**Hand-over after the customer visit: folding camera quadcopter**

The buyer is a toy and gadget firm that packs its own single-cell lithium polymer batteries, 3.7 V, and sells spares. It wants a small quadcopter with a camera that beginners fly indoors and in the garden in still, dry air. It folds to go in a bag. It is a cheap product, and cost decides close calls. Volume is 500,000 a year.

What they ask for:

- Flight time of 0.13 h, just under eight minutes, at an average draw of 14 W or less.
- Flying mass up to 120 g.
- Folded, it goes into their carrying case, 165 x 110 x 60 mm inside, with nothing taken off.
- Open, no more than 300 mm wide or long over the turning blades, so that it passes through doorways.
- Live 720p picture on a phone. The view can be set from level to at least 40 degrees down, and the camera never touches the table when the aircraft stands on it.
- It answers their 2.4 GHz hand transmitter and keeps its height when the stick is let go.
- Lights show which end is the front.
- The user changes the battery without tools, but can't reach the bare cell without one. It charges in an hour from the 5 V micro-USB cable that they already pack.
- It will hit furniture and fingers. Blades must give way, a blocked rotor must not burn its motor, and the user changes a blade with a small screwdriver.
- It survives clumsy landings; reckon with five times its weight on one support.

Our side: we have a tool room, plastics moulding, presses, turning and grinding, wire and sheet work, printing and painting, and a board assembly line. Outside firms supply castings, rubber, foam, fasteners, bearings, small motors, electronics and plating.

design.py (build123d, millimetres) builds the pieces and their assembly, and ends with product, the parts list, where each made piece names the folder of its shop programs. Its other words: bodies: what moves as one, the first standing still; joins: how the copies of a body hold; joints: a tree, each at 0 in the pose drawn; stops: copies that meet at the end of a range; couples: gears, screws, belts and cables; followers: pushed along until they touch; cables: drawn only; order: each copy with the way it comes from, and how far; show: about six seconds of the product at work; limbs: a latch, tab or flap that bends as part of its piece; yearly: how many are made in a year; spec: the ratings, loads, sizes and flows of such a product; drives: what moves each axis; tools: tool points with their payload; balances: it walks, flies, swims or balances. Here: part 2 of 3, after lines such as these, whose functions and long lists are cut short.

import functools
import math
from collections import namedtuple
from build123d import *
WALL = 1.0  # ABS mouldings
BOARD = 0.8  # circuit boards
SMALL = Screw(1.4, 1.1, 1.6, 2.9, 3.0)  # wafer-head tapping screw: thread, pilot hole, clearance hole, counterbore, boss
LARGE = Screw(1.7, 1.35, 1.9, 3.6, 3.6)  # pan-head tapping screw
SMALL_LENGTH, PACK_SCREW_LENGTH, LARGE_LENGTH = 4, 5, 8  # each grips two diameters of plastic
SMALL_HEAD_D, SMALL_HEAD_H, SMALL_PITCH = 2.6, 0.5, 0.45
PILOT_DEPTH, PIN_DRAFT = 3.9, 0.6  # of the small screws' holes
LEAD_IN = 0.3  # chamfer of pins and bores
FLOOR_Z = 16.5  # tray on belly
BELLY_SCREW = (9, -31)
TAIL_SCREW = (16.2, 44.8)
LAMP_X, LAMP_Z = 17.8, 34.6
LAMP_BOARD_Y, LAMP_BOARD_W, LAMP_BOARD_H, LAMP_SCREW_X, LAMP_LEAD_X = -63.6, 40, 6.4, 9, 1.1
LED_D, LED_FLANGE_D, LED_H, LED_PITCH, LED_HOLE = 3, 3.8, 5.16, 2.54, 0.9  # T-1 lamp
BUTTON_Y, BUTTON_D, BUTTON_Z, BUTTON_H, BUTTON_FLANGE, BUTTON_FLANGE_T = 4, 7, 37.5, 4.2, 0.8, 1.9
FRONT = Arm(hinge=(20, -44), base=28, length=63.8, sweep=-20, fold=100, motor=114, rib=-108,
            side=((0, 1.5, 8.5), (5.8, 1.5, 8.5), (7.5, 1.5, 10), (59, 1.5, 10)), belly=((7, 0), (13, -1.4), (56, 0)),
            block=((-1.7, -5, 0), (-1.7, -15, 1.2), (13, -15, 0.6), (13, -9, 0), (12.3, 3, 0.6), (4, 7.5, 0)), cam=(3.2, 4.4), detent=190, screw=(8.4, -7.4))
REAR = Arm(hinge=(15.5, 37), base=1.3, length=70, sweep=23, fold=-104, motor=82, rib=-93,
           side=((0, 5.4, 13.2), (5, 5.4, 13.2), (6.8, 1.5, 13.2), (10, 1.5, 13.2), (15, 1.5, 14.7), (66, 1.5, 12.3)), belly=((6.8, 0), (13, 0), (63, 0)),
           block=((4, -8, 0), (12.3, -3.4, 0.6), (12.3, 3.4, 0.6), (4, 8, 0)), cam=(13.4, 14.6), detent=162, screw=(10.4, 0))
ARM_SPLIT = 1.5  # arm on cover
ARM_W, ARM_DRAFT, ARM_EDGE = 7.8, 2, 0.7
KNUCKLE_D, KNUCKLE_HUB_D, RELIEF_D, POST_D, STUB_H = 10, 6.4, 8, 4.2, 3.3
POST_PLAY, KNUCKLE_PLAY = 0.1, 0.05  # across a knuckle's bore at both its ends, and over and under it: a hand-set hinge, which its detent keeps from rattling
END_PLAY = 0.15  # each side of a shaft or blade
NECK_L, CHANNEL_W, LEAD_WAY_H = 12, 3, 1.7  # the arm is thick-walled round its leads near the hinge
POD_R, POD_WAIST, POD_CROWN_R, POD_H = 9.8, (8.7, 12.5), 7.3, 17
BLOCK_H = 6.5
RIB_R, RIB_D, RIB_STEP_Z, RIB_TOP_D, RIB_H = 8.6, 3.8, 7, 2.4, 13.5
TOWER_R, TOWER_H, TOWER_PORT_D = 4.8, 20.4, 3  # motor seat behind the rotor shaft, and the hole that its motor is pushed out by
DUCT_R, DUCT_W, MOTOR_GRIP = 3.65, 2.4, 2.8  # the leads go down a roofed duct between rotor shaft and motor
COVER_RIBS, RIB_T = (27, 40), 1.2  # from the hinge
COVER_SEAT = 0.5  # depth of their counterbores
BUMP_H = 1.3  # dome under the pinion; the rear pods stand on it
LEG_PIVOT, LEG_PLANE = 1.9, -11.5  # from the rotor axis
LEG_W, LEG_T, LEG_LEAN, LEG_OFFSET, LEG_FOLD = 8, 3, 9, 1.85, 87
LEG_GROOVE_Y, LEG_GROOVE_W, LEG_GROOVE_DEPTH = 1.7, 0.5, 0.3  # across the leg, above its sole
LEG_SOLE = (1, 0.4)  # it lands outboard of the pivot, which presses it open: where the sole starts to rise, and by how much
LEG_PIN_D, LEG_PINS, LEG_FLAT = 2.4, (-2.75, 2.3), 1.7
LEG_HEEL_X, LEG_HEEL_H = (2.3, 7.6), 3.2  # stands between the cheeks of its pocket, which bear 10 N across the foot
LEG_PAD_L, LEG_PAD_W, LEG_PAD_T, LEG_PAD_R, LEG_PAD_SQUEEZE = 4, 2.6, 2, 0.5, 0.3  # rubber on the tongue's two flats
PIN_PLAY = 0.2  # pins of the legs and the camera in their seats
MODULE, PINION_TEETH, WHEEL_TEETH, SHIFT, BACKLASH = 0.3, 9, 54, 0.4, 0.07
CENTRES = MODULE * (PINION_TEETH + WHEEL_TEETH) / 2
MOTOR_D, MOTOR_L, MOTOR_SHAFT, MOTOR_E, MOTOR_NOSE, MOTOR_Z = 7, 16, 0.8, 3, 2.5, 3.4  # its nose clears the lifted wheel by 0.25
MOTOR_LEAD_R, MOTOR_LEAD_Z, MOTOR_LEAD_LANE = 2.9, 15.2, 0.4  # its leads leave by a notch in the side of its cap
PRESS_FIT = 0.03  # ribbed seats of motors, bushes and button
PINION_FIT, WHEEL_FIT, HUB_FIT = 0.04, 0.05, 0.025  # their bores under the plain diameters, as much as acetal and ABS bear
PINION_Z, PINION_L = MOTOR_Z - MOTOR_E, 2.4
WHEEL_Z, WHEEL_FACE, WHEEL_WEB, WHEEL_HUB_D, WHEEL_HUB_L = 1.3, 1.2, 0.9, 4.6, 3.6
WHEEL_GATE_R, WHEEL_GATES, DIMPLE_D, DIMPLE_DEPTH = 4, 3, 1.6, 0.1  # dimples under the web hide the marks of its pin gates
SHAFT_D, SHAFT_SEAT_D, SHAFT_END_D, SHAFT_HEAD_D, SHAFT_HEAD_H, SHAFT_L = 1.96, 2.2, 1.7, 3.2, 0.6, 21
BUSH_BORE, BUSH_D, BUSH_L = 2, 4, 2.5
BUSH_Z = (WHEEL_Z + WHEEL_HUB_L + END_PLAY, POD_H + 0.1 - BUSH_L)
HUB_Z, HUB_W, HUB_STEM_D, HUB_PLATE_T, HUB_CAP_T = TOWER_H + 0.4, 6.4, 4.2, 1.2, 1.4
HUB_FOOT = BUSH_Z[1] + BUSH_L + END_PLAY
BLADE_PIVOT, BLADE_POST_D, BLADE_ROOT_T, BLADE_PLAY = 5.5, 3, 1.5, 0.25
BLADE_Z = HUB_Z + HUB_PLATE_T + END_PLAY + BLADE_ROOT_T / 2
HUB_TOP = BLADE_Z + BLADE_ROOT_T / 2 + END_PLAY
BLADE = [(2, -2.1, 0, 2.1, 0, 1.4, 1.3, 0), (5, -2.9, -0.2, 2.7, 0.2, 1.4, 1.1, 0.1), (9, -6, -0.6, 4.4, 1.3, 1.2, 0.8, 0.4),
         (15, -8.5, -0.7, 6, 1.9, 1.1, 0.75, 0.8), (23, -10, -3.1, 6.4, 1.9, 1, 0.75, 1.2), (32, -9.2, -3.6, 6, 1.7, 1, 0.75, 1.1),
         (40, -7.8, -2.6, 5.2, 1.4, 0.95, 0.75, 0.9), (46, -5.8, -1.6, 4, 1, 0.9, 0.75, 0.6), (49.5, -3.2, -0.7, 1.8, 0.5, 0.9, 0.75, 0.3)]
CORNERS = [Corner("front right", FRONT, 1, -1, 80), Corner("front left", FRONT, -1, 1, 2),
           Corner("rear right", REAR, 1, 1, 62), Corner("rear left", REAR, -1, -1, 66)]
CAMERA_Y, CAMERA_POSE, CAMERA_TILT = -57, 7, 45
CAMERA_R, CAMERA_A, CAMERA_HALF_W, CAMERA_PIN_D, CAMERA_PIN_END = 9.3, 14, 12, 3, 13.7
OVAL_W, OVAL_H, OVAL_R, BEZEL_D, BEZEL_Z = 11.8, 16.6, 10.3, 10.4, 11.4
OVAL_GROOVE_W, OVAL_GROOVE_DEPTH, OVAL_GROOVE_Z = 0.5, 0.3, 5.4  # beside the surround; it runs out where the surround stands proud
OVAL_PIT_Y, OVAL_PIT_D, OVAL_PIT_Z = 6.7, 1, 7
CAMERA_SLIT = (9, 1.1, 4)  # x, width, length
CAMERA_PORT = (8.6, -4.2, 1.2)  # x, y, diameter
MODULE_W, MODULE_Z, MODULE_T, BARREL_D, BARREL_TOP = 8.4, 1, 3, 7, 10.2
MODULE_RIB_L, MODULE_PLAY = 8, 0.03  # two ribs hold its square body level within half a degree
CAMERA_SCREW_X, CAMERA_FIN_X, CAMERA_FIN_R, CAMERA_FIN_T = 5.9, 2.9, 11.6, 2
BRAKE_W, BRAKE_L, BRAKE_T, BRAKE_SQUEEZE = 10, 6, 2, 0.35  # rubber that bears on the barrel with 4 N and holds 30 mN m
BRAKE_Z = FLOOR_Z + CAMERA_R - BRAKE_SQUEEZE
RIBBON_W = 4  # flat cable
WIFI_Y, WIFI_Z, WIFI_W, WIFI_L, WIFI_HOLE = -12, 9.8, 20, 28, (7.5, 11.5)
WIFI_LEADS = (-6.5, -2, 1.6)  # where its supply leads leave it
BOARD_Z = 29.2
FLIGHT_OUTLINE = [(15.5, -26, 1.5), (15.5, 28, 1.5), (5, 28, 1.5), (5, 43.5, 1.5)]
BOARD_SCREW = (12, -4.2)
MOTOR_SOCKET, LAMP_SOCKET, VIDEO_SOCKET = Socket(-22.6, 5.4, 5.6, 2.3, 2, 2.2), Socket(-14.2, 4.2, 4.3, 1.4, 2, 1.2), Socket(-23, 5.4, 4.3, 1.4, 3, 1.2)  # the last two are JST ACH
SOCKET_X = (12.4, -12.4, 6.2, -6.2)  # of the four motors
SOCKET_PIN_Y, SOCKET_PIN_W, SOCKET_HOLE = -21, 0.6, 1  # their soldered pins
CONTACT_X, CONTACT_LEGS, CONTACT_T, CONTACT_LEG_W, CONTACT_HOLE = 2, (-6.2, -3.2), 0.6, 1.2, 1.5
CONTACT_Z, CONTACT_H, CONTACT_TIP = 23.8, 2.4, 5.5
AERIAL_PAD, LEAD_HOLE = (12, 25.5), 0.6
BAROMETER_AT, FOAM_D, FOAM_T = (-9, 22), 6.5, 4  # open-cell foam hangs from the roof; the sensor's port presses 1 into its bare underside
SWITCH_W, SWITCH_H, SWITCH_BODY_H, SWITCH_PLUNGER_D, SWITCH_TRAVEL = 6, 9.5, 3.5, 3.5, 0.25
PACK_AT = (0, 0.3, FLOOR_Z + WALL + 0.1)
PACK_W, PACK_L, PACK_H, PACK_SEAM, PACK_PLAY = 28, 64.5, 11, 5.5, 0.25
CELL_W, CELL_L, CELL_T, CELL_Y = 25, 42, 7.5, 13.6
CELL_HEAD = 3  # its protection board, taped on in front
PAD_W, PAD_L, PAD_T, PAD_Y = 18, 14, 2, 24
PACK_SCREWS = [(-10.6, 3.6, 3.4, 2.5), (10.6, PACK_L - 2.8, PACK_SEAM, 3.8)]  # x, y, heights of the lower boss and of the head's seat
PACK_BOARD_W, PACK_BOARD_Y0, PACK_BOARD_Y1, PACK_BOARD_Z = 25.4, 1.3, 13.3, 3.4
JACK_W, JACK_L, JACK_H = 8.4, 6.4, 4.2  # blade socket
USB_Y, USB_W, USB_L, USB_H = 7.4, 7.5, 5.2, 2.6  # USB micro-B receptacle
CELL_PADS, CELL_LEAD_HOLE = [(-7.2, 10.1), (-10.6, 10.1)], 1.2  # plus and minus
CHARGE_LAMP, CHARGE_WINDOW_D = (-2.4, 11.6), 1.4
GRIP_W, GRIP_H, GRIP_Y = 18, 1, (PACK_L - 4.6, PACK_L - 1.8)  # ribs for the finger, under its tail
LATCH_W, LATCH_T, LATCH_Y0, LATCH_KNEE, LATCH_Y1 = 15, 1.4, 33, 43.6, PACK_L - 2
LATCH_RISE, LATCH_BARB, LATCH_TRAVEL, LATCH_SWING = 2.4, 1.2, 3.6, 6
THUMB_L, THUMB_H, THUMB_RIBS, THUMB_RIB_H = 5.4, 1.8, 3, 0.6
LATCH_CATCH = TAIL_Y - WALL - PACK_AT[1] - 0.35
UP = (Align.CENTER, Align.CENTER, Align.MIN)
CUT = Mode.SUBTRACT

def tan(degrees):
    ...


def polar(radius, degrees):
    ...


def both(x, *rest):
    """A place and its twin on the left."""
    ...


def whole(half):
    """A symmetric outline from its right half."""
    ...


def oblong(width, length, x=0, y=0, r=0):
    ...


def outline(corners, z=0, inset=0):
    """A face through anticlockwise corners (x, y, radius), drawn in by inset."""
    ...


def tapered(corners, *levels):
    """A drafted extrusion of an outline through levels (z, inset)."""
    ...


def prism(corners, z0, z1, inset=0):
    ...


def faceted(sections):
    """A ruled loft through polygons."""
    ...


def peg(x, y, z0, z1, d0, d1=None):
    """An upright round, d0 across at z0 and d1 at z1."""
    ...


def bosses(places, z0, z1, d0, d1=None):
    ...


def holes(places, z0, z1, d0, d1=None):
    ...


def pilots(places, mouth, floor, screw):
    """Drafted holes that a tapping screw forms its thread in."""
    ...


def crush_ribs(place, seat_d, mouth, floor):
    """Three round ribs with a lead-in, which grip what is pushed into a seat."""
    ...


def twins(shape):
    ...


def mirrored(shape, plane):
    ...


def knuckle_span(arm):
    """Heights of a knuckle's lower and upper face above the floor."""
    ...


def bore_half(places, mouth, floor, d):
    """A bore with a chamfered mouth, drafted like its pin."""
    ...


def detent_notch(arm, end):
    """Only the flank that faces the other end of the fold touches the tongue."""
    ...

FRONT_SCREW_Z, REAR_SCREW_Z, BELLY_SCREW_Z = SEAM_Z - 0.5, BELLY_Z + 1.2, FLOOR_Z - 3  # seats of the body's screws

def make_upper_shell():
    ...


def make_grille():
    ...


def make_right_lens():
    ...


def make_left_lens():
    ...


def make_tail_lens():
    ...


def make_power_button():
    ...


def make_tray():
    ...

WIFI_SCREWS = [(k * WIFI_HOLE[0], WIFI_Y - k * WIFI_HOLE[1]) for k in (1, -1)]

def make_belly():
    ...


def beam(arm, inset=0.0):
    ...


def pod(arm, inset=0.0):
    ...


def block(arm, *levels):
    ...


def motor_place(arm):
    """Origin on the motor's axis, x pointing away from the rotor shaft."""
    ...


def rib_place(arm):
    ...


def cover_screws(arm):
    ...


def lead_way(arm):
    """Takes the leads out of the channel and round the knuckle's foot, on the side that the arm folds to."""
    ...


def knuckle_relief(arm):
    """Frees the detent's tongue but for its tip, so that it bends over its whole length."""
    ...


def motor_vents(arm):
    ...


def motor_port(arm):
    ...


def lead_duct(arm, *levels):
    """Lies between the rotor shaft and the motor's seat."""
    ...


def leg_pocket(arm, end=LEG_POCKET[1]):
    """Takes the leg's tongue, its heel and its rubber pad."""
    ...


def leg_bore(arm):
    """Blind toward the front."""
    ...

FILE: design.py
@functools.cache
def arm_shell(arm):
    low, top = (z - arm.base for z in knuckle_span(arm))
    axis, motor = [(arm.length, 0)], [tuple(motor_place(arm).position)[:2]]
    with BuildPart() as room:
        add([beam(arm, WALL), pod(arm, WALL), block(arm, (ARM_SPLIT, WALL), (BLOCK_H - WALL, WALL + 0.15))])
        for side in (1, -1):  # the neck's thick walls run out into the thin ones
            cheek = [(-1, CHANNEL_W / 2, 0), (NECK_L - 3, CHANNEL_W / 2, 0), (NECK_L + 3, ARM_W / 2, 0), (-1, ARM_W / 2, 0)]
            add(tapered([(u, side * v, r) for u, v, r in cheek[::side]], (ARM_SPLIT, 0), (POD_H, -0.2)), mode=CUT)
        holes([(0, 0)], ARM_SPLIT, POD_H, KNUCKLE_HUB_D, KNUCKLE_HUB_D + 0.4)
        holes(motor, MOTOR_Z, POD_H, 2 * TOWER_R + 0.05, 2 * TOWER_R + 0.35)
        holes(axis, BUSH_Z[0] + 0.1, POD_H, BUSH_D + 2 * WALL - 0.1, BUSH_D + 2 * WALL + 0.15)
        holes(cover_screws(arm), ARM_SPLIT, POD_H, SMALL.boss, SMALL.boss + 0.3)
        if arm is FRONT:
            add(tapered(oblong(18, 8, arm.length + 6, LEG_PLANE - LEG_PINS[0] + 0.1 - 4), (ARM_SPLIT, 0), (BLOCK_H, -0.1)), mode=CUT)  # cheeks of the leg's pocket
    with BuildPart() as body:
        add([beam(arm), pod(arm), block(arm, (ARM_SPLIT, 0), (BLOCK_H - 0.4, 0.15), (BLOCK_H, 0.5))])
        bosses([(0, 0)], low, top, KNUCKLE_D, KNUCKLE_D - 0.2)
        bosses(motor, ARM_SPLIT, TOWER_H - 0.6, 2 * TOWER_R, 2 * TOWER_R - 0.4)
        bosses(motor, TOWER_H - 0.6, TOWER_H, 2 * TOWER_R - 0.4, 2 * TOWER_R - 1.2)
        add(lead_duct(arm, (POD_H - WALL / 2, -WALL - 0.1), (TOWER_H, -WALL)))
        bosses(rib_place(arm), ARM_SPLIT, RIB_STEP_Z, RIB_D, RIB_D - 0.4)
        bosses(rib_place(arm), RIB_STEP_Z, RIB_H, RIB_TOP_D, RIB_TOP_D - 0.6)
        add(room.part, mode=CUT)
        # knuckle: a bore that is drafted from both ends, way out for the leads, and a notch for each end of the fold
        for mouth in (low, top):
            add(bore_half([(0, 0)], mouth, low - KNUCKLE_PLAY + STUB_H, POST_D + POST_PLAY), mode=CUT)
        add([lead_way(arm), knuckle_relief(arm), detent_notch(arm, 0), detent_notch(arm, arm.fold)], mode=CUT)
        # motor seat with its lead-in, and the two bush seats
        grip = MOTOR_Z + MOTOR_L - MOTOR_GRIP
        holes(motor, ARM_SPLIT, grip - 0.4, MOTOR_D + 0.45, MOTOR_D + 0.17)
        holes(motor, grip - 0.4, grip, MOTOR_D + 0.17, MOTOR_D - PRESS_FIT)
        holes(motor, grip, MOTOR_Z + MOTOR_L, MOTOR_D - PRESS_FIT)
        crush_ribs(motor_place(arm), MOTOR_D, MOTOR_Z + 0.2, MOTOR_Z + MOTOR_L)
        add([lead_duct(arm, (MOTOR_Z - 1, -0.2), (MOTOR_Z + MOTOR_L, 0)), motor_port(arm), *motor_vents(arm)], mode=CUT)
        holes(axis, BUSH_Z[0], BUSH_Z[0] + BUSH_L, BUSH_D - PRESS_FIT)
        holes(axis, BUSH_Z[1], POD_H, BUSH_D - PRESS_FIT)
        crush_ribs(Pos(arm.length, 0), BUSH_D, BUSH_Z[0] + 0.3, BUSH_Z[0] + BUSH_L)
        crush_ribs(Pos(arm.length, 0), BUSH_D, POD_H - 0.2, BUSH_Z[1])
        holes(axis, BUSH_Z[0] + BUSH_L, BUSH_Z[1], BUSH_D - 0.6, BUSH_D - 0.8)
        pilots(cover_screws(arm), ARM_SPLIT, ARM_SPLIT + PILOT_DEPTH, SMALL)
        if arm is FRONT:
            add([leg_pocket(arm), leg_bore(arm)], mode=CUT)
    return body.part


@functools.cache
def arm_cover(arm):
    axis, motor = [(arm.length, 0)], [tuple(motor_place(arm).position)[:2]]
    half, inner, edge = ARM_W / 2, ARM_W / 2 - RIB_T, 0.3
    with BuildPart() as room:
        add(faceted([[(u + shift, v, z) for v, z in ((inner - 0.15, low + WALL), (inner, ARM_SPLIT), (-inner, ARM_SPLIT), (0.15 - inner, low + WALL))]
                     for (u, low), shift in zip(arm.belly, (RIB_T, 0.2, -4))]))
        holes(cover_screws(arm), -3, ARM_SPLIT, ARM_W - 1)
        add([prism(oblong(RIB_T, ARM_W, u, 0), -3, ARM_SPLIT) for u in COVER_RIBS], mode=CUT)
        bosses(axis, WALL, ARM_SPLIT, 2 * (POD_R - WALL - 0.1))
        bosses(motor, WALL - BUMP_H, ARM_SPLIT, 4.2, 4.4)
    with BuildPart() as cover:
        add(faceted([[(u, v, z) for v, z in ((half - edge, low), (half, ARM_SPLIT), (-half, ARM_SPLIT), (edge - half, low))] for u, low in arm.belly]))
        bosses(axis, 0, ARM_SPLIT, 2 * (POD_R - edge), 2 * POD_R)
        bosses(motor, 0, ARM_SPLIT, 2 * (TOWER_R - edge), 2 * TOWER_R)
        bosses(motor, -BUMP_H, 0, 5.2, 7)
        bosses(rib_place(arm), 0, ARM_SPLIT, RIB_D - 2 * edge, RIB_D)
        add(block(arm, (0, 0.08), (ARM_SPLIT, 0)))
        if arm is FRONT:
            radius = (LEG_PIN_D + PIN_PLAY) / 2 + WALL
            with BuildSketch(Plane.XZ.offset(LEG_PINS[0] - LEG_PLANE - 2 * WALL)):  # caps of the leg's pins
                with Locations((arm.length + LEG_PIVOT, ARM_SPLIT)):
                    Circle(radius)
                    Rectangle(2 * radius, radius, align=(Align.CENTER, Align.MIN), mode=CUT)
            extrude(amount=LEG_PINS[1] - LEG_PINS[0] + 3 * WALL + PIN_PLAY / 2, dir=(0, -1, 0))
        add(room.part, mode=CUT)
        add(motor_place(arm) * prism(oblong(1, 1.8, 2.8, 0), ARM_SPLIT, MOTOR_Z + PRESS_FIT))  # presses the motor up in its seat
        add([prism(oblong(RIB_T, 2 * (half - WALL) - 0.15, u, 0), ARM_SPLIT, ARM_SPLIT + 0.9) for u in COVER_RIBS])  # locate it between the arm's walls
        holes(cover_screws(arm), -3, COVER_SEAT, SMALL.sink)
        holes(cover_screws(arm), COVER_SEAT, ARM_SPLIT, SMALL.clear)
        if arm is FRONT:
            add([leg_pocket(arm, LEG_OFFSET + LEG_W + END_PLAY), leg_bore(arm)], mode=CUT)  # the leg passes through
    return cover.part


def make_front_right_arm():
    return arm_shell(FRONT)


def make_rear_right_arm():
    return arm_shell(REAR)


def make_front_right_cover():
    return arm_cover(FRONT)


def make_rear_right_cover():
    return arm_cover(REAR)


def make_front_left_arm():
    return mirrored(make_front_right_arm(), Plane.XZ)


def make_rear_left_arm():
    return mirrored(make_rear_right_arm(), Plane.XZ)


def make_front_left_cover():
    return mirrored(make_front_right_cover(), Plane.XZ)


def make_rear_left_cover():
    return mirrored(make_rear_right_cover(), Plane.XZ)


def leg_strip(x0, x1, y0, y1, r=0):
    """A part of the leaning leg: x from its inboard edge, y from its pivot."""
    return [(LEG_OFFSET + x + y * tan(LEG_LEAN), y, r) for x, y in ((x0, y0), (x1, y0), (x1, y1), (x0, y1))]


@functools.cache
def make_right_leg():
    """Lies in x and y with its pivot on z; the face toward +z is the front."""
    drop, (rise_x, rise), (heel0, heel1) = FRONT.base + ARM_SPLIT, LEG_SOLE, LEG_HEEL_X
    foot, hollow = LEG_OFFSET - drop * tan(LEG_LEAN), (LEG_W - 0.4 - 3 * WALL) / 2
    shape = [(foot + rise * tan(LEG_LEAN), rise - drop, 0.8), (rise_x, -drop, 0), (foot + LEG_W - 0.4, -drop, 0.8), (LEG_OFFSET + LEG_W, 0, 0), (LEG_OFFSET, 0, 0)]
    with BuildPart() as leg:
        add(tapered(shape, (-LEG_T / 2, 0), (LEG_T / 2 - 0.7, 0), (LEG_T / 2, 0.7)))
        for x in (WALL, 2 * WALL + hollow):  # the back is hollow between three ribs
            add(tapered(leg_strip(x, x + hollow, 2.6 - drop, -4, 0.6), (-LEG_T / 2, 0), (LEG_T / 2 - RIB_T, 0.15)), mode=CUT)
        add(prism(leg_strip(-1, LEG_W + 1, LEG_GROOVE_Y - drop, LEG_GROOVE_Y + LEG_GROOVE_W - drop), LEG_T / 2 - LEG_GROOVE_DEPTH, LEG_T / 2), mode=CUT)
        # The tongue's top flat lies under the pad when the leg is down, its end flat when it is folded; the corner between them rises 0.4 and passes centre.
        tongue = [(-LEG_FLAT, -LEG_FLAT, 1.2), (heel1 + 0.3, -LEG_FLAT, 0), (heel1, LEG_HEEL_H, 0.4), (heel0 + 0.2, LEG_HEEL_H, 0.4), (heel0, LEG_FLAT, 0.3), (-LEG_FLAT, LEG_FLAT, 0.8)]
        add(prism(tongue, -LEG_T / 2, LEG_T / 2))
        bosses([(0, 0)], *LEG_PINS, LEG_PIN_D)
    return leg.part


def make_left_leg():
    return mirrored(make_right_leg(), Plane.XY)


# ================================================================ rotor drive
def teeth(count, shift):
    """Outline of an involute spur gear, 20 degrees, with a tooth on +x."""
    pitch, pressure = MODULE * count / 2, math.radians(20)
    base, tip, root = pitch * math.cos(pressure), pitch + MODULE * (0.9 + shift), pitch - MODULE * (1.15 - shift)
    involute = lambda angle: math.tan(angle) - angle
    thick = MODULE * (math.pi / 2 + 2 * shift * math.tan(pressure)) - BACKLASH / 2
    half = lambda r: math.degrees(thick / (2 * pitch) + involute(pressure) - involute(math.acos(min(base / r, 1))))
    start, edges = max(base, root), []
    for k in range(count):
        at = lambda r, way, n=k: polar(r, n * 360 / count + way * half(r))
        for way in (-1, 1):
            edges.append(Edge.make_three_point_arc(at(start, way), at((start + tip) / 2, way), at(tip, way)))
            edges += [Edge.make_line(at(root, way), at(start, way))] if start > root else []
        edges += [Edge.make_line(at(tip, -1), at(tip, 1)), Edge.make_line(at(root, 1), at(root, -1, k + 1))]
    return Face(Wire(edges))


def make_pinion():
    with BuildPart() as pinion:
        extrude(teeth(PINION_TEETH, SHIFT), PINION_L, dir=(0, 0, 1))
        holes([(0, 0)], 0, PINION_L, MOTOR_SHAFT - PINION_FIT)
    return pinion.part


def wheel_gates():
    return [polar(WHEEL_GATE_R, k * 360 / WHEEL_GATES) for k in range(WHEEL_GATES)]


def make_gear_wheel():
    with BuildPart() as wheel:
        extrude(teeth(WHEEL_TEETH, -SHIFT), WHEEL_FACE, dir=(0, 0, 1))
        holes([(0, 0)], WHEEL_WEB, WHEEL_FACE, MODULE * WHEEL_TEETH - 3)
        bosses([(0, 0)], WHEEL_WEB, WHEEL_HUB_L, WHEEL_HUB_D + 0.6, WHEEL_HUB_D - 0.6)
        holes([(0, 0)], 0, WHEEL_HUB_L, SHAFT_SEAT_D - WHEEL_FIT)
        holes([(0, 0)], 0, SHAFT_HEAD_H, SHAFT_HEAD_D + 0.1)
        holes(wheel_gates(), 0, DIMPLE_DEPTH, DIMPLE_D + 0.3, DIMPLE_D)
    return wheel.part


SHAFT_STEPS = (WHEEL_HUB_L - 0.3, HUB_FOOT - WHEEL_Z)  # ends of the wheel's seat and of the journal
SHAFT_PROFILE = [(0, 0), (SHAFT_HEAD_D / 2 - 0.2, 0), (SHAFT_HEAD_D / 2, 0.2), (SHAFT_HEAD_D / 2, SHAFT_HEAD_H), (SHAFT_SEAT_D / 2, SHAFT_HEAD_H),
                 (SHAFT_SEAT_D / 2, SHAFT_STEPS[0]), (SHAFT_D / 2, SHAFT_STEPS[0] + 0.3), (SHAFT_D / 2, SHAFT_STEPS[1] - 0.3), (SHAFT_END_D / 2, SHAFT_STEPS[1]),
                 (SHAFT_END_D / 2, SHAFT_L - 0.3), (SHAFT_END_D / 2 - 0.2, SHAFT_L), (0, SHAFT_L)]


def make_rotor_shaft():
    with BuildPart() as shaft:
        with BuildSketch(Plane.XZ):
            Polygon(*SHAFT_PROFILE, align=None)
        revolve(axis=Axis.Z)
    return shaft.part


def make_hub():
    """z = 0 is the underside of its plate."""
    top, foot = HUB_TOP - HUB_Z, HUB_FOOT - HUB_Z
    with BuildPart() as hub:
        with BuildSketch():
            SlotCenterToCenter(2 * BLADE_PIVOT, HUB_W)
        extrude(amount=HUB_PLATE_T)
        bosses([(0, 0)], foot, 0, HUB_STEM_D - 0.3, HUB_STEM_D + 0.1)
        bosses([(0, 0)], HUB_PLATE_T, top, HUB_STEM_D - 0.2)
        bosses(both(BLADE_PIVOT, 0), HUB_PLATE_T, top, BLADE_POST_D)  # the screws clamp the cap on these, and the blades stay free
        holes(both(BLADE_PIVOT, 0), 0, top, SMALL.pilot)
        holes([(0, 0)], foot, WHEEL_Z + SHAFT_L - HUB_Z, SHAFT_END_D - HUB_FIT)  # pressed until the shaft bottoms, which sets the end play
        holes([(0, 0)], foot, foot + 0.3, SHAFT_END_D + 0.3, SHAFT_END_D - HUB_FIT)
    return hub.part


def make_hub_cap():
    with BuildPart() as cap:
        with BuildSketch():
            SlotCenterToCenter(2 * BLADE_PIVOT, HUB_W)
        extrude(amount=HUB_CAP_T)
        chamfer(cap.edges().group_by(Axis.Z)[-1], 0.3)
        with Locations(*both(BLADE_PIVOT, 0, HUB_CAP_T)):
            CounterBoreHole(SMALL.clear / 2, SMALL.sink / 2, SMALL_HEAD_H - 0.1)
    return cap.part


def blade_section(s, ty, tz, ly, lz, thick, edge, camber):
    middle = Vector(s, (ty + ly) / 2, (tz + lz) / 2 + camber)
    trailing, leading, up = Vector(s, ty, tz), Vector(s, ly, lz), Vector(0, 0, 0.5)
    return Wire([Edge.make_three_point_arc(trailing + up * edge, middle + up * thick, leading + up * edge), Edge.make_line(leading + up * edge, leading - up * edge),
                 Edge.make_three_point_arc(leading - up * edge, middle - up * thick, trailing - up * edge), Edge.make_line(trailing - up * edge, trailing + up * edge)])


@functools.cache
def make_anticlockwise_blade():
    with BuildPart() as blade:
        loft([Face(blade_section(*row)) for row in BLADE])
        Cylinder(HUB_W / 2, BLADE_ROOT_T)
        Hole((BLADE_POST_D + BLADE_PLAY) / 2)
    return blade.part


def make_clockwise_blade():
    return mirrored(make_anticlockwise_blade(), Plane.XZ)


# ================================================================ camera
def egg(inset=0.0):
    """The housing's barrel, round the pivot."""
    end, radius = CAMERA_HALF_W - inset, CAMERA_R - inset
    rim = radius * math.sqrt(1 - ((end - 0.2) / (CAMERA_A - inset)) ** 2)
    with BuildPart() as barrel:
        with BuildSketch():
            Ellipse(CAMERA_A - inset, radius)
            Polygon((end, 0), (end - 0.4, 2 * rim), (0, 4 * rim), (0.4 - end, 2 * rim), (-end, 0), align=None, mode=Mode.INTERSECT)
        revolve(axis=Axis.X)
    return barrel.part


def camera_half(wall=WALL):
    with BuildPart() as half:
        add(egg())
        Cylinder(CAMERA_PIN_D / 2, 2 * CAMERA_PIN_END, rotation=(0, 90, 0))
        add(egg(wall), mode=CUT)
        split(bisect_by=Plane.XY)
    return half.part


def camera_vents():
    x, width, length = CAMERA_SLIT
    return [*twins(prism(oblong(width, length, x, 0, 0.5), 3, CAMERA_R)), *twins(peg(*CAMERA_PORT[:2], 2, CAMERA_R, CAMERA_PORT[2]))]


def make_camera_front():
    screws, oval = both(CAMERA_SCREW_X, 0), oblong(OVAL_W, OVAL_H, r=OVAL_W / 2 - 0.1)
    with BuildPart() as groove:
        add(tapered(oval, (OVAL_GROOVE_Z, -OVAL_GROOVE_W), (OVAL_R + 0.5, -OVAL_GROOVE_W - 0.15)))
        add(egg(OVAL_GROOVE_DEPTH), mode=CUT)
    with BuildPart() as surround:
        add(tapered(oval, (3, -0.15), (OVAL_R + 0.5, 0.2)))
        Sphere(OVAL_R, rotation=(0, 90, 0), mode=Mode.INTERSECT)
        add(egg(WALL / 2), mode=CUT)
    with BuildPart() as inside:
        bosses([(0, 0)], MODULE_Z + MODULE_T, CAMERA_R, BARREL_D + 2.1, BARREL_D + 2.3)
        bosses(screws, 0, CAMERA_R, SMALL.boss, SMALL.boss + 0.2)
        for y, in both(MODULE_W / 2 + MODULE_PLAY + RIB_T / 2):  # clock the module
            add(tapered(oblong(MODULE_RIB_L, RIB_T, 0, y), (MODULE_Z, LEAD_IN), (MODULE_Z + 0.5, 0.03), (MODULE_Z + MODULE_T, 0), (CAMERA_R, -0.06)))
        add(egg(0.7 * WALL), mode=Mode.INTERSECT)
    with BuildPart() as front:
        add(camera_half(RIB_T))
        add(groove.part, mode=CUT)
        add([surround.part, inside.part])
        bosses([(0, 0)], CAMERA_R - 1, BEZEL_Z, BEZEL_D, BEZEL_D - 0.5)
        holes([(0, OVAL_PIT_Y)], OVAL_PIT_Z, OVAL_R, OVAL_PIT_D, OVAL_PIT_D + 0.2)
        holes([(0, 0)], MODULE_Z + MODULE_T, BARREL_TOP, BARREL_D + 0.25, BARREL_D + 0.1)
        holes([(0, 0)], BARREL_TOP, BEZEL_Z, BARREL_D + 0.1, BEZEL_D - 2)
        pilots(screws, 0, PILOT_DEPTH, SMALL)
        add(camera_vents(), mode=CUT)
    return front.part


def ribbon_slot():
    return prism(oblong(RIBBON_W + 0.4, 1.4, 0, 1.1, 0.3), CAMERA_R - 2.5, CAMERA_R + 0.5)


def make_camera_back():
    """z points away from the lens, y up."""
    screws = both(CAMERA_SCREW_X, 0)
    with BuildPart() as inside:
        bosses(screws, 0, CAMERA_R, SMALL.sink + 1.9, SMALL.sink + 2.2)
        add([tapered(oblong(4, 1, 0, y), (END_PLAY - MODULE_Z, 0), (CAMERA_R, -0.12)) for y in (3.5, -3.5)])  # back the module
        add(egg(WALL / 2), mode=Mode.INTERSECT)
    with BuildPart() as back:
        add([camera_half(), inside.part])
        add(twins(prism(oblong(1.2, CAMERA_FIN_T, CAMERA_FIN_X, CAMERA_FIN_T / 2), CAMERA_R - 0.7, CAMERA_FIN_R)))  # stops of the tilt
        holes(screws, WALL, CAMERA_R, SMALL.sink, SMALL.sink + 0.2)
        holes(screws, 0, WALL, SMALL.clear)
        add(ribbon_slot(), mode=CUT)
    return back.part


# ================================================================ battery cartridge
def case_half(rim_z, face_z):
    """A shallow tub from its rim to its outer face."""
    shape, way = oblong(PACK_W, PACK_L, 0, PACK_L / 2, 2), math.copysign(1, face_z - rim_z)
    outer = tapered(shape, *sorted([(rim_z, 0), (face_z - 0.5 * way, 0.1), (face_z, 0.6)]))
    return outer - tapered(shape, *sorted([(rim_z, WALL), (face_z - WALL * way, WALL + 0.1)]))


def case_ports():
    top = PACK_BOARD_Z + BOARD
    return [prism(oblong(JACK_W + 0.3, 1.6, 0, 0.6), top - 0.1, top + JACK_H + 0.1), prism(oblong(1.6, USB_W + 0.6, PACK_W / 2 - 0.6, USB_Y), top - 0.2, top + USB_H + 0.3)]


def make_battery_base():
    with BuildPart() as base:
        add(case_half(PACK_SEAM, 0))
        for x, y, top, seat in PACK_SCREWS:
            bosses([(x, y)], WALL - 0.2, top, SMALL.sink + 2.1, SMALL.sink + 1.9)
            holes([(x, y)], 0, seat, SMALL.sink + 0.15, SMALL.sink)
            holes([(x, y)], seat, top, SMALL.clear)
        bosses([(9.5, 4), (9.5, 11), (-3, 11)], WALL, PACK_BOARD_Z, 1.8, 1.6)  # carry the board
        add(tapered(oblong(10, 1, -5, PACK_L - WALL - 0.62), (WALL, -0.1), (PACK_SEAM + 1, 0)))  # locates the lid
        add(tapered(oblong(1.2, 2.4, -1, LATCH_Y1 - 0.5), (WALL, -0.1), (PACK_H + LATCH_RISE - LATCH_T - LATCH_TRAVEL, 0)))  # stops the latch short of the cell
        add([tapered(oblong(GRIP_W, RIB_T, -2, y, 0.5), (-GRIP_H, 0.15), (0, 0)) for y in GRIP_Y])
        add(tapered(oblong(10, 1, -5, PACK_L - WALL - 0.2), (WALL, -0.1), (PACK_SEAM, 0)))
        add(case_ports(), mode=CUT)
    return base.part


def latch_gap():
    middle, length = (LATCH_Y0 + LATCH_Y1) / 2, LATCH_Y1 - LATCH_Y0
    return prism(oblong(LATCH_W + 2, length + 0.9, 0, middle + 0.45), PACK_H - WALL, PACK_H) - prism(oblong(LATCH_W, length + 1, 0, middle - 0.5), 0, 2 * PACK_H)


def charge_window():
    return peg(*CHARGE_LAMP, PACK_H - WALL, PACK_H, CHARGE_WINDOW_D)


def make_battery_lid():
    with BuildPart() as lid:
        add(case_half(PACK_SEAM, PACK_H))
        for x, y, top, _ in PACK_SCREWS:
            seat = top + BOARD * (top < PACK_SEAM)
            bosses([(x, y)], seat, PACK_H - WALL, SMALL.boss, SMALL.boss + 0.2)
            wall_y = WALL / 2 if y < PACK_L / 2 else PACK_L - WALL / 2
            add(tapered(oblong(SMALL.boss - 0.6, abs(wall_y - y), x, (wall_y + y) / 2), (PACK_SEAM, 0), (PACK_H - WALL, -0.06)))  # ties it to the wall
            pilots([(x, y)], seat, seat + PILOT_DEPTH, SMALL)
        add(latch_gap(), mode=CUT)
        add(prism(oblong(LATCH_W, LATCH_Y1 - LATCH_Y0, 0, (LATCH_Y0 + LATCH_Y1) / 2), PACK_SEAM, PACK_H), mode=CUT)
        with BuildSketch(Plane.YZ):  # the tongue, from its root: lead-in, barb, and the ribbed thumb pad behind the tail
            knee, top, barb = PACK_H + 0.3, PACK_H + LATCH_RISE, PACK_H + LATCH_RISE + LATCH_BARB
            Polygon((LATCH_Y0 - 2, PACK_H - WALL), (LATCH_Y0, PACK_H - LATCH_T), (LATCH_KNEE, knee - LATCH_T), (LATCH_CATCH - 1.5, top - LATCH_T), (LATCH_Y1, top - LATCH_T),
                    (LATCH_Y1, top + THUMB_H), (LATCH_Y1 - THUMB_L, top), (LATCH_CATCH, top), (LATCH_CATCH, barb), (LATCH_CATCH - 0.4, barb), (LATCH_KNEE, knee),
                    (LATCH_Y0, PACK_H), (LATCH_Y0 - 2, PACK_H), align=None)
            with Locations([(LATCH_Y1 - THUMB_L * k / THUMB_RIBS - 0.5, top + THUMB_H * (1 - k / THUMB_RIBS) - 0.4) for k in range(THUMB_RIBS)]):
                Trapezoid(1, THUMB_RIB_H + 0.4, 83, align=(Align.CENTER, Align.MIN))
        extrude(amount=LATCH_W / 2, both=True)
        add([*case_ports(), charge_window()], mode=CUT)
    return lid.part


# ================================================================ soft pads, drawn at their free thickness
def soft_pad(width, length, thickness, radius=1.0):
    with BuildPart() as pad:
        with BuildSketch():
            RectangleRounded(width, length, radius)
        extrude(amount=thickness)
    return pad.part


def make_cell_pad():
    return soft_pad(PAD_W, PAD_L, PAD_T)


def make_barometer_foam():
    with BuildPart() as foam:
        Cylinder(FOAM_D / 2, FOAM_T, align=UP)
    return foam.part


def make_camera_brake():
    return soft_pad(BRAKE_W, BRAKE_L, BRAKE_T)


def make_leg_pad():
    return soft_pad(LEG_PAD_L, LEG_PAD_W, LEG_PAD_T, LEG_PAD_R)


# ================================================================ boards and contacts
def contact_outline():
    """x along the body, y up from the flight board's underside."""
    low, high, (first, second), w = CONTACT_Z - CONTACT_H / 2 - BOARD_Z, CONTACT_Z + CONTACT_H / 2 - BOARD_Z, CONTACT_LEGS, CONTACT_LEG_W / 2
    legs = [corner for y in (second, first) for corner in ((y + w, 0, 0), (y + w, BOARD + 0.8, 0.3), (y - w, BOARD + 0.8, 0.3), (y - w, 0, 0))]
    return [(first - 1.3, low, 1), (CONTACT_TIP, low, 0.8), (CONTACT_TIP, high, 0.8), (second + 1.3, high, 0.5), (second + 1.3, 0, 0.3), *legs, (first - 1.3, 0, 0.3)]


def make_battery_contact():
    with BuildPart() as contact:
        extrude(outline(contact_outline()), CONTACT_T, dir=(0, 0, 1))
    return contact.part


PACK_BOARD_OUTLINE = oblong(PACK_BOARD_W, PACK_BOARD_Y1 - PACK_BOARD_Y0, 0, (PACK_BOARD_Y0 + PACK_BOARD_Y1) / 2, 1)
LAMP_BOARD_OUTLINE = oblong(LAMP_BOARD_W, LAMP_BOARD_H, r=1.2)


def poles(socket):
    """x of each pin, from pin 1."""
    return [(k - (socket.poles - 1) / 2) * socket.pitch for k in range(socket.poles)]


def make_flight_board():
    with BuildPart() as board:
        extrude(outline(whole(FLIGHT_OUTLINE)), BOARD, dir=(0, 0, 1))
        holes(both(*BOARD_SCREW), 0, BOARD, SMALL.clear)
        holes([place for y in CONTACT_LEGS for place in both(CONTACT_X, y)], 0, BOARD, CONTACT_HOLE)
        holes([(x + pole, SOCKET_PIN_Y) for x in SOCKET_X for pole in poles(MOTOR_SOCKET)], 0, BOARD, SOCKET_HOLE)
    return board.part

def make_lamp_board():
    with BuildPart() as board:
        extrude(outline(LAMP_BOARD_OUTLINE), BOARD, dir=(0, 0, 1))
        holes(both(LAMP_SCREW_X, 0), 0, BOARD, SMALL.clear)
        holes([place for y in (LED_PITCH / 2, -LED_PITCH / 2) for place in both(LAMP_X, y)], 0, BOARD, LED_HOLE)
        holes(both(LAMP_LEAD_X, 0), 0, BOARD, LEAD_HOLE)
    return board.part


def make_battery_board():
    with BuildPart() as board:
        extrude(outline(PACK_BOARD_OUTLINE), BOARD, dir=(0, 0, 1))
        holes([PACK_SCREWS[0][:2]], 0, BOARD, SMALL.clear)
        holes(CELL_PADS, 0, BOARD, CELL_LEAD_HOLE)
    return board.part


# ================================================================ bought parts
def make_motor():
    """Can of the coreless motor: front face on z = 0, shaft toward +z, leads out of its cap toward -x."""
    with BuildPart() as can:
        bosses([(0, 0)], -MOTOR_L, 0, MOTOR_D)
        fillet(can.edges().group_by(Axis.Z)[-1], 0.4)
        bosses([(0, 0)], 0, 0.5, MOTOR_NOSE)
        holes([(0, 0)], -MOTOR_L, 0.2 - MOTOR_L, MOTOR_D - 2.4)
        with Locations((-MOTOR_LEAD_R - 1, 0, -MOTOR_LEAD_Z)):
            Box(2, 2, 1, mode=CUT)
        holes([(0, 0)], 2 - MOTOR_L, 0.5, MOTOR_SHAFT + 0.06)
    return can.part


def make_motor_shaft():
    with BuildPart() as shaft:
        bosses([(0, 0)], 2.1 - MOTOR_L, MOTOR_E, MOTOR_SHAFT)
        chamfer(shaft.edges().group_by(Axis.Z)[-1], 0.1)
    return shaft.part


def make_bush():
    with BuildPart() as bush:
        Cylinder(BUSH_D / 2, BUSH_L, align=UP)
        chamfer(bush.edges().filter_by(GeomType.CIRCLE), 0.2)
        holes([(0, 0)], 0, BUSH_L, BUSH_BORE)
    return bush.part


def tapping_screw(d, length, head_d, head_h, point):
    with BuildPart() as screw:
        with BuildSketch(Plane.XZ):
            Polygon((0, -length), (d / 2 - 0.4 * point, -length), (d / 2, point - length), (d / 2, 0), (head_d / 2, 0), (head_d / 2, 0.6 * head_h),
                    (head_d / 2 - 0.36 * head_h, head_h), (0, head_h), align=None)
        revolve(axis=Axis.Z)
        with BuildSketch(Plane.XY.offset(head_h)):
            Rectangle(0.55 * head_d, 0.35)
            Rectangle(0.35, 0.55 * head_d)
        extrude(amount=-0.6 * head_h, mode=CUT)
    return screw.part


def make_nose_lamp():
    with BuildPart() as lamp:
        Cylinder(LED_D / 2, LED_H, align=UP)
        fillet(lamp.edges().group_by(Axis.Z)[-1], LED_D / 2 - 0.1)
        Cylinder(LED_FLANGE_D / 2, 1, align=UP)
        with Locations((0, LED_PITCH / 2, -BOARD - 0.8), (0, -LED_PITCH / 2, -BOARD - 0.8)):
            Box(0.5, 0.5, BOARD + 0.8, align=UP)
    return lamp.part


def make_camera_module():
    with BuildPart() as module:
        with Locations((0, 0, MODULE_Z)):
            Box(MODULE_W, MODULE_W, MODULE_T, align=UP)
        bosses([(0, 0)], MODULE_Z + MODULE_T, BARREL_TOP, BARREL_D)
        holes([(0, 0)], BARREL_TOP - 0.7, BARREL_TOP, 3.4, BARREL_D - 1.4)
        with Locations((0, 0, BARREL_TOP - 2.4)):
            Sphere(2.3)
    return module.part


def make_wifi_board():
    with BuildPart() as board:
        extrude(outline(oblong(WIFI_W, WIFI_L, r=1)), BOARD, dir=(0, 0, 1))
        holes([(x, y - WIFI_Y) for x, y in WIFI_SCREWS], 0, BOARD, SMALL.clear)
        for width, length, height, x, y in ((8, 3, 1.2, 0, -12), (8, 8, 1, 2, -4), (11, 9, 1.6, 2.5, 7.5), (5.4, 4.3, WIFI_LEADS[2], *WIFI_LEADS[:2]), (4, 3, 0.9, -6, -8)):
            with Locations((x, y, BOARD)):  # flat cable socket, video chip, radio shield, supply plug, flash memory
                Box(width, length, height, align=UP)
    return board.part


def plug_outline(socket):
    """One corner is cut off as the key."""
    x, y = socket.width / 2 - 0.5, socket.length / 2 - 0.5
    return [(x, -y, 0), (x, y - 0.7, 0), (x - 0.7, y, 0), (-x, y, 0), (-x, -y, 0)]


def header(socket):
    with BuildPart() as body:
        Box(socket.width, socket.length, socket.height, align=UP)
        add(prism(plug_outline(socket), 0.2, socket.height), mode=CUT)
        with Locations((0, -socket.length / 2, 0.4)):
            Box(socket.width - 2, 1.2, socket.height, align=UP, mode=CUT)  # way out for the leads
        if socket is MOTOR_SOCKET:
            with Locations([(x, SOCKET_PIN_Y - socket.y, -BOARD - 0.6) for x in poles(socket)]):
                Box(SOCKET_PIN_W, SOCKET_PIN_W, BOARD + 0.6, align=UP)
    return body.part


def plug(socket):
    with BuildPart() as body:
        add(prism(plug_outline(socket), 0.2, socket.height, -0.01))
    return body.part


def make_lead_socket():
    return header(MOTOR_SOCKET)


def make_lead_plug():
    return plug(MOTOR_SOCKET)


def make_lamp_socket():
    return header(LAMP_SOCKET)


def make_lamp_plug():
    return plug(LAMP_SOCKET)


def make_video_socket():
    return header(VIDEO_SOCKET)


def make_video_plug():
    return plug(VIDEO_SOCKET)


def make_power_switch():
    with BuildPart() as body:
        Box(SWITCH_W, SWITCH_W, SWITCH_BODY_H, align=UP)
        with GridLocations(7.5, 4.5, 2, 2):
            Box(1.5, 0.7, 0.3, align=UP)
        holes([(0, 0)], SWITCH_BODY_H - 0.8 - SWITCH_TRAVEL, SWITCH_BODY_H, SWITCH_PLUNGER_D + 0.2)
    return body.part


def make_switch_plunger():
    with BuildPart() as plunger:
        bosses([(0, 0)], SWITCH_BODY_H - 0.8, SWITCH_H, SWITCH_PLUNGER_D)
        chamfer(plunger.edges().group_by(Axis.Z)[-1], 0.15)
    return plunger.part


def make_cell():
    with BuildPart() as cell:
        with Locations((0, CELL_HEAD + CELL_L / 2, 0)):
            Box(CELL_W, CELL_L, CELL_T, align=UP)
        fillet(cell.edges().filter_by(Axis.Y), 1.8)
        chamfer(cell.faces().sort_by(Axis.Y)[-1].edges(), 0.4)
        with Locations((0, CELL_HEAD / 2, 1.8)):
            Box(CELL_W - 2, CELL_HEAD, CELL_T - 1.9, align=UP)
    return cell.part


def make_battery_socket():
    with BuildPart() as socket:
        with Locations((0, JACK_L / 2, 0)):
            Box(JACK_W, JACK_L, JACK_H, align=UP)
        with Locations(*both(CONTACT_X, 0, CONTACT_Z - PACK_AT[2] - PACK_BOARD_Z - BOARD)):
            Box(CONTACT_T, 2 * (JACK_L - 0.8), CONTACT_H + 0.5, mode=CUT)  # above the pack's middle: upside down, it doesn't go home
            Box(CONTACT_T + 0.6, CONTACT_T + 0.6, CONTACT_H + 0.5, rotation=(0, 0, 45), mode=CUT)  # funnel
    return socket.part


def make_charging_socket():
    with BuildPart() as socket:
        with BuildSketch(Plane.YZ):
            mouth = Polygon((-USB_W / 2 + 0.9, 0), (USB_W / 2 - 0.9, 0), (USB_W / 2, 0.9), (USB_W / 2, USB_H), (-USB_W / 2, USB_H), (-USB_W / 2, 0.9), align=None)
        extrude(amount=-USB_L)
        with BuildSketch(Plane.YZ):
            offset(mouth, -0.3, kind=Kind.INTERSECTION)
            with Locations((0, 1.7)):
                Rectangle(5, 0.6, mode=CUT)
        extrude(amount=-3.6, mode=CUT)
    return socket.part


# ================================================================ places
def on_arm(corner, u=0.0, v=0.0, z=0.0, turn=0.0):
    """A place on an arm, given as on the right one."""
    arm, side = corner.arm, corner.side
    root = Location((side * arm.hinge[0], arm.hinge[1], arm.base), (0, 0, arm.sweep if side > 0 else 180 - arm.sweep))
    return root * Location((u, side * v, z), (0, 0, side * turn))


def on_shaft(corner, z):
    """On the rotor axis, x toward the motor."""
    return on_arm(corner, corner.arm.length, 0, z, corner.arm.motor)


def on_motor(corner, z):
    return on_shaft(corner, z) * Pos(CENTRES, 0, 0)


def on_hub(corner, z):
    return Location(on_shaft(corner, z).position, (0, 0, corner.heading))


def on_blade(corner, k):
    return on_hub(corner, BLADE_Z) * Rot(0, 0, 180 * k) * Pos(BLADE_PIVOT, 0, 0)


def on_leg(corner):
    return on_arm(corner, corner.arm.length + LEG_PIVOT, LEG_PLANE, ARM_SPLIT) * Rot(90, 0, 0)


FLIP = Rot(180, 0, 0)
CAMERA = Location((0, CAMERA_Y, FLOOR_Z), (90 + CAMERA_POSE, 0, 0))
CAMERA_BACK = CAMERA * Rot(0, 180, 0)
LAMPS = Location((0, LAMP_BOARD_Y + BOARD, LAMP_Z), (90, 0, 0))
PACK = Pos(*PACK_AT)
BOARD_TOP, PACK_BOARD_TOP = BOARD_Z + BOARD, PACK_BOARD_Z + BOARD

if __name__ == "__main__":
    FR, FL, RR, RL = CORNERS
    motor, motor_shaft, pinion, wheel, shaft, bush = make_motor(), make_motor_shaft(), make_pinion(), make_gear_wheel(), make_rotor_shaft(), make_bush()
    hub, hub_cap, clockwise, anticlockwise = make_hub(), make_hub_cap(), make_clockwise_blade(), make_anticlockwise_blade()
    small_screw, pack_screw = (tapping_screw(SMALL.d, length, SMALL_HEAD_D, SMALL_HEAD_H, 0.5) for length in (SMALL_LENGTH, PACK_SCREW_LENGTH))
    body_screw = tapping_screw(LARGE.d, LARGE_LENGTH, 3.2, 1.41, 1.36)
    lamp, lead_socket, lead_plug, contact = make_nose_lamp(), make_lead_socket(), make_lead_plug(), make_battery_contact()
    body_screws = [(*place, z) for at, z in ((BELLY_SCREW, BELLY_SCREW_Z), (REAR.hinge, REAR_SCREW_Z), (FRONT.hinge, FRONT_SCREW_Z), (TAIL_SCREW, BELLY_SCREW_Z)) for place in both(*at)]
    assembly = Compound(children=[
        Location() * make_tray(),  # Tray-1
        Location() * make_upper_shell(),  # Upper shell-1
        Location() * make_belly(),  # Belly-1
        Location() * make_grille(),  # Grille-1
        Location() * make_right_lens(),  # Right lens-1
        Location() * make_left_lens(),  # Left lens-1
        Location() * make_tail_lens(),  # Tail lens-1
        Location((0, BUTTON_Y, BUTTON_Z)) * make_power_button(),  # Power button-1
        *[Pos(*place) * FLIP * body_screw for place in body_screws],  # Body screw
        on_arm(FR) * make_front_right_arm(),  # Front right arm-1
        on_arm(FL) * make_front_left_arm(),  # Front left arm-1
        on_arm(RR) * make_rear_right_arm(),  # Rear right arm-1
        on_arm(RL) * make_rear_left_arm(),  # Rear left arm-1
        on_arm(FR) * make_front_right_cover(),  # Front right cover-1
        on_arm(FL) * make_front_left_cover(),  # Front left cover-1
        on_arm(RR) * make_rear_right_cover(),  # Rear right cover-1
        on_arm(RL) * make_rear_left_cover(),  # Rear left cover-1
        *[on_arm(c, u, v, COVER_SEAT) * FLIP * small_screw for c in CORNERS for u, v in cover_screws(c.arm)],  # Cover screw
        on_leg(FR) * make_right_leg(),  # Right leg-1
        on_leg(FL) * make_left_leg(),  # Left leg-1
        *[on_arm(c, FRONT.length + LEG_PIVOT, LEG_PLANE, ARM_SPLIT + LEG_FLAT - LEG_PAD_SQUEEZE) * make_leg_pad() for c in (FR, FL)],  # Leg pad
        *[on_motor(c, MOTOR_Z) * FLIP * motor for c in CORNERS if c.sense < 0],  # Clockwise motor
        *[on_motor(c, MOTOR_Z) * FLIP * motor for c in CORNERS if c.sense > 0],  # Anticlockwise motor
        *[on_motor(c, MOTOR_Z) * FLIP * motor_shaft for c in CORNERS if c.sense < 0],  # Clockwise motor shaft
        *[on_motor(c, MOTOR_Z) * FLIP * motor_shaft for c in CORNERS if c.sense > 0],  # Anticlockwise motor shaft
        *[on_motor(c, PINION_Z) * pinion for c in CORNERS],  # Pinion
        *[on_shaft(c, WHEEL_Z) * wheel for c in CORNERS],  # Gear wheel
        *[on_shaft(c, WHEEL_Z) * shaft for c in CORNERS],  # Rotor shaft
        *[on_shaft(c, z) * bush for c in CORNERS for z in BUSH_Z],  # Bush
        *[on_hub(c, HUB_Z) * hub for c in CORNERS],  # Hub
        *[on_hub(c, HUB_TOP) * hub_cap for c in CORNERS],  # Hub cap
        *[on_hub(c, HUB_TOP + HUB_CAP_T - SMALL_HEAD_H + 0.1) * Pos(x, 0, 0) * small_screw for c in CORNERS for x, in both(BLADE_PIVOT)],  # Hub screw
        *[on_blade(c, k) * clockwise for c in CORNERS if c.sense < 0 for k in (0, 1)],  # Clockwise blade
        *[on_blade(c, k) * anticlockwise for c in CORNERS if c.sense > 0 for k in (0, 1)],  # Anticlockwise blade
        CAMERA * make_camera_front(),  # Camera front-1
        CAMERA_BACK * make_camera_back(),  # Camera back-1
        CAMERA * make_camera_module(),  # Camera module-1
        Location((0, CAMERA_Y, BRAKE_Z)) * make_camera_brake(),  # Camera brake-1
        *[CAMERA_BACK * Pos(x, 0, WALL) * small_screw for x, in both(CAMERA_SCREW_X)],  # Camera screw
        Location((0, WIFI_Y, WIFI_Z)) * make_wifi_board(),  # WiFi board-1
        Location((0, 0, BOARD_Z)) * make_flight_board(),  # Flight board-1
        LAMPS * make_lamp_board(),  # Lamp board-1
        *[Pos(x, y, BOARD_TOP) * small_screw for x, y in both(*BOARD_SCREW)],  # Board screw
        *[Pos(x, y, WIFI_Z + BOARD) * small_screw for x, y in WIFI_SCREWS],  # Board screw
        *[LAMPS * Pos(x, 0, 0) * FLIP * small_screw for x, in both(LAMP_SCREW_X)],  # Board screw
        *[LAMPS * Pos(x, 0, BOARD) * lamp for x, in both(LAMP_X)],  # Nose lamp
        *[Pos(x, MOTOR_SOCKET.y, BOARD_TOP) * lead_socket for x in SOCKET_X],  # Lead socket
        *[Pos(x, MOTOR_SOCKET.y, BOARD_TOP) * lead_plug for x in SOCKET_X],  # Lead plug
        Location((0, LAMP_SOCKET.y, BOARD_TOP)) * make_lamp_socket(),  # Lamp socket-1
        Location((0, LAMP_SOCKET.y, BOARD_TOP)) * make_lamp_plug(),  # Lamp plug-1
        Location((0, VIDEO_SOCKET.y, BOARD_TOP)) * make_video_socket(),  # Video socket-1
        Location((0, VIDEO_SOCKET.y, BOARD_TOP)) * make_video_plug(),  # Video plug-1
        *[Plane.YZ.location * Pos(0, BOARD_Z, x - CONTACT_T / 2) * contact for x, in both(CONTACT_X)],  # Battery contact
        Location((0, BUTTON_Y, BOARD_TOP)) * make_power_switch(),  # Power switch-1
        Location((0, BUTTON_Y, BOARD_TOP)) * make_switch_plunger(),  # Switch plunger-1
        Location((*BAROMETER_AT, BOARD_TOP)) * make_barometer_foam(),  # Barometer foam-1
        PACK * make_battery_base(),  # Battery base-1
        PACK * make_battery_lid(),  # Battery lid-1
        PACK * Pos(0, CELL_Y, WALL) * make_cell(),  # Cell-1
        PACK * Pos(0, PAD_Y, WALL + CELL_T) * make_cell_pad(),  # Cell pad-1
        PACK * Pos(0, 0, PACK_BOARD_Z) * make_battery_board(),  # Battery board-1
        PACK * Pos(0, 0.2, PACK_BOARD_TOP) * make_battery_socket(),  # Battery socket-1
        PACK * Pos(PACK_W / 2 - 0.4, USB_Y, PACK_BOARD_TOP) * make_charging_socket(),  # Charging socket-1
        *[PACK * Pos(x, y, seat) * FLIP * pack_screw for x, y, _, seat in PACK_SCREWS],  # Battery screw
    ])


# ================================================================ product
def xyz(place):
    return [round(v, 3) for v in (place.position if isinstance(place, Location) else place)]


def way(place, direction):
    return xyz((place * Pos(*direction)).position - place.position)


def cable(d, finish, *points):
    """A lead through corners (body, place), each rounded to a little over three diameters."""
    spots, through = [Vector(*xyz(place)) for _, place in points], []
    ways = [(b - a).normalized() for a, b in zip(spots, spots[1:])]
    for k in range(1, len(spots) - 1):
        run = max(3.1 * d * tan(ways[k - 1].get_angle(ways[k]) / 2), 0.4)
        through += [[points[k][0], xyz(spots[k] - ways[k - 1] * run), xyz(ways[k - 1])], [points[k][0], xyz(spots[k] + ways[k] * run), xyz(ways[k])]]
    return {"d": d, "finish": finish, "through": [[points[0][0], xyz(spots[0]), xyz(ways[0])], *through, [points[-1][0], xyz(spots[-1]), xyz(ways[-1])]]}


MOTOR_LEAD_D, LEAD_D, CELL_LEAD_D = 0.7, 0.6, 1.1  # AWG 26, 28 and 22, with thin insulation


def plug_mouth(socket, pole, x=0.0):
    """Where a lead enters its plug; pole 0 is the plus."""
    return x + poles(socket)[pole], socket.y - socket.length / 2 + 0.5, BOARD_TOP + 0.2 + socket.height / 2


def motor_lead(n, corner, pole):
    """From the motor's cap down its duct, along the arm, round the knuckle and on to its plug. Each hand's plus, red or white, goes to pin 1 on both sides."""
    arm, side, body = corner.arm, corner.side, f"{corner.name} arm"
    mouth, lane = plug_mouth(MOTOR_SOCKET, pole, SOCKET_X[n]), 1 - 2 * pole
    plug_x, plug_z, inner = side * mouth[0], mouth[2], side * lane
    on_pod = lambda r, z: (body, on_shaft(corner, z) * Pos(r, MOTOR_LEAD_LANE * lane, 0))
    stack, hand, way_z = 0.52 * MOTOR_LEAD_D * inner, math.copysign(1, arm.fold), arm.side[0][1] + LEAD_WAY_H / 2
    along = lambda u, v, z: (body, on_arm(corner, u, v, z + stack))
    in_body = lambda x, y, z=arm.base + way_z + stack: ("frame", (side * x, y, z))
    top, down, beside = MOTOR_Z + MOTOR_LEAD_Z, DUCT_R + 0.65, -2.15 * hand
    points = [on_pod(CENTRES - MOTOR_LEAD_R, top), on_pod(down, top), on_pod(down, 11.5 + 2 * stack), along(arm.length - 6.5, -0.6 if arm is FRONT else 2, 6.8), along(arm.length - 12, beside, 5.8), along(arm.length - 19, beside, 5.8),
              along(24, -beside, way_z + 1), along(15, -beside, way_z + 1), along(10.5, 0.7 * hand, way_z), along(5.2, 0.7 * hand, way_z), along(*polar(4.1, 38 * hand), way_z), along(*polar(4.1, 80 * hand), way_z)]
    if arm is FRONT:  # the bight inside the body takes up the 6 mm that the fold winds round the knuckle
        points += [in_body(18.2, -40.3), in_body(14.3, -41.3), in_body(9.5, -37.5), in_body(plug_x, -31.5, plug_z)]
    else:
        run_x = 2.9 - 0.4 * inner
        points += [in_body(14, 33.2), in_body(11.4, 34.8), in_body(7, 34.8), in_body(run_x, 26, 10 + 1.5 * stack), in_body(run_x, 12, 14.2), in_body(run_x, -20, 14.2), in_body(plug_x, -31, 25.5), in_body(plug_x, -31, plug_z)]
    colours = {-1: ("red", "blue"), 1: ("white", "black")}[corner.sense]
    return cable(MOTOR_LEAD_D, f"{colours[pole]} plastic", *points, ("frame", mouth))


def lamp_lead(pole, colour):
    """Passes over the video plug."""
    (x, y, z), pad_x = plug_mouth(LAMP_SOCKET, pole), LAMP_LEAD_X * (2 * pole - 1)
    return cable(LEAD_D, f"{colour} plastic", *on("frame", (pad_x, LAMP_BOARD_Y + BOARD, LAMP_Z), (pad_x, -50, LAMP_Z), (x, -22.5, 33.4), (x, -18.4, z), (x, y, z)))


def video_lead(pole, colour):
    """From the WiFi board up through the tray's hatch and round the flight board's front edge, where it is plugged in last."""
    (x, y, z), (from_x, from_y, height) = plug_mouth(VIDEO_SOCKET, pole), WIFI_LEADS
    foot = (from_x + x, WIFI_Y + from_y)
    return cable(LEAD_D, f"{colour} plastic", *on("frame", (*foot, WIFI_Z + BOARD + height), (*foot, 22), (x, -24, 26.5), (x, -29.5, 26.5), (x, -29.5, z), (x, y, z)))


def on(body, *places):
    return [(body, place) for place in places]


def copies(name, *numbers):
    return [f"{name}-{n}" for n in numbers]


GREY, BLACK = "#3a3a40 plastic", "#1c1c1f plastic"


def made(name, material="ABS", finish=GREY, **more):
    return {name: {"folder": name.lower().replace(" ", "_"), "material": material, "finish": finish, **more}}


def bought(name, what, material, finish, grams, **more):
    return {name: {"bought": what, "material": material, "finish": finish, "grams": grams, **more}}


def wafer_screw(name, length):
    thread = {"male": True, "d": SMALL.d, "pitch": -SMALL_PITCH, "from": [0, 0, 0], "to": [0, 0, -length]}
    return bought(name, f"cross-recessed wafer-head tapping screw for plastics {SMALL.d} x {length}", "steel", "blackened steel", 0.06, threads=[thread])


# The motors come in two hands, named as they turn seen from the shaft's end. Each hangs shaft down and is geared once, so its rotor turns the same way seen from above.
HANDS = {-1: "Clockwise", 1: "Anticlockwise"}
MOTOR_NAMES = {HANDS[sense]: f"coreless motor 7 x 16, {HANDS[sense].lower()}, {leads} side leads, knurled shaft 0.8 x 3, 3.7 V, 66000 rpm, 0.56 ohm, 1.6 A"
               for sense, leads in ((-1, "red and blue"), (1, "white and black"))}
SWITCH_NAME = "tactile switch 6 x 6 x 9.5, surface mount, 1.6 N"
pieces = {}
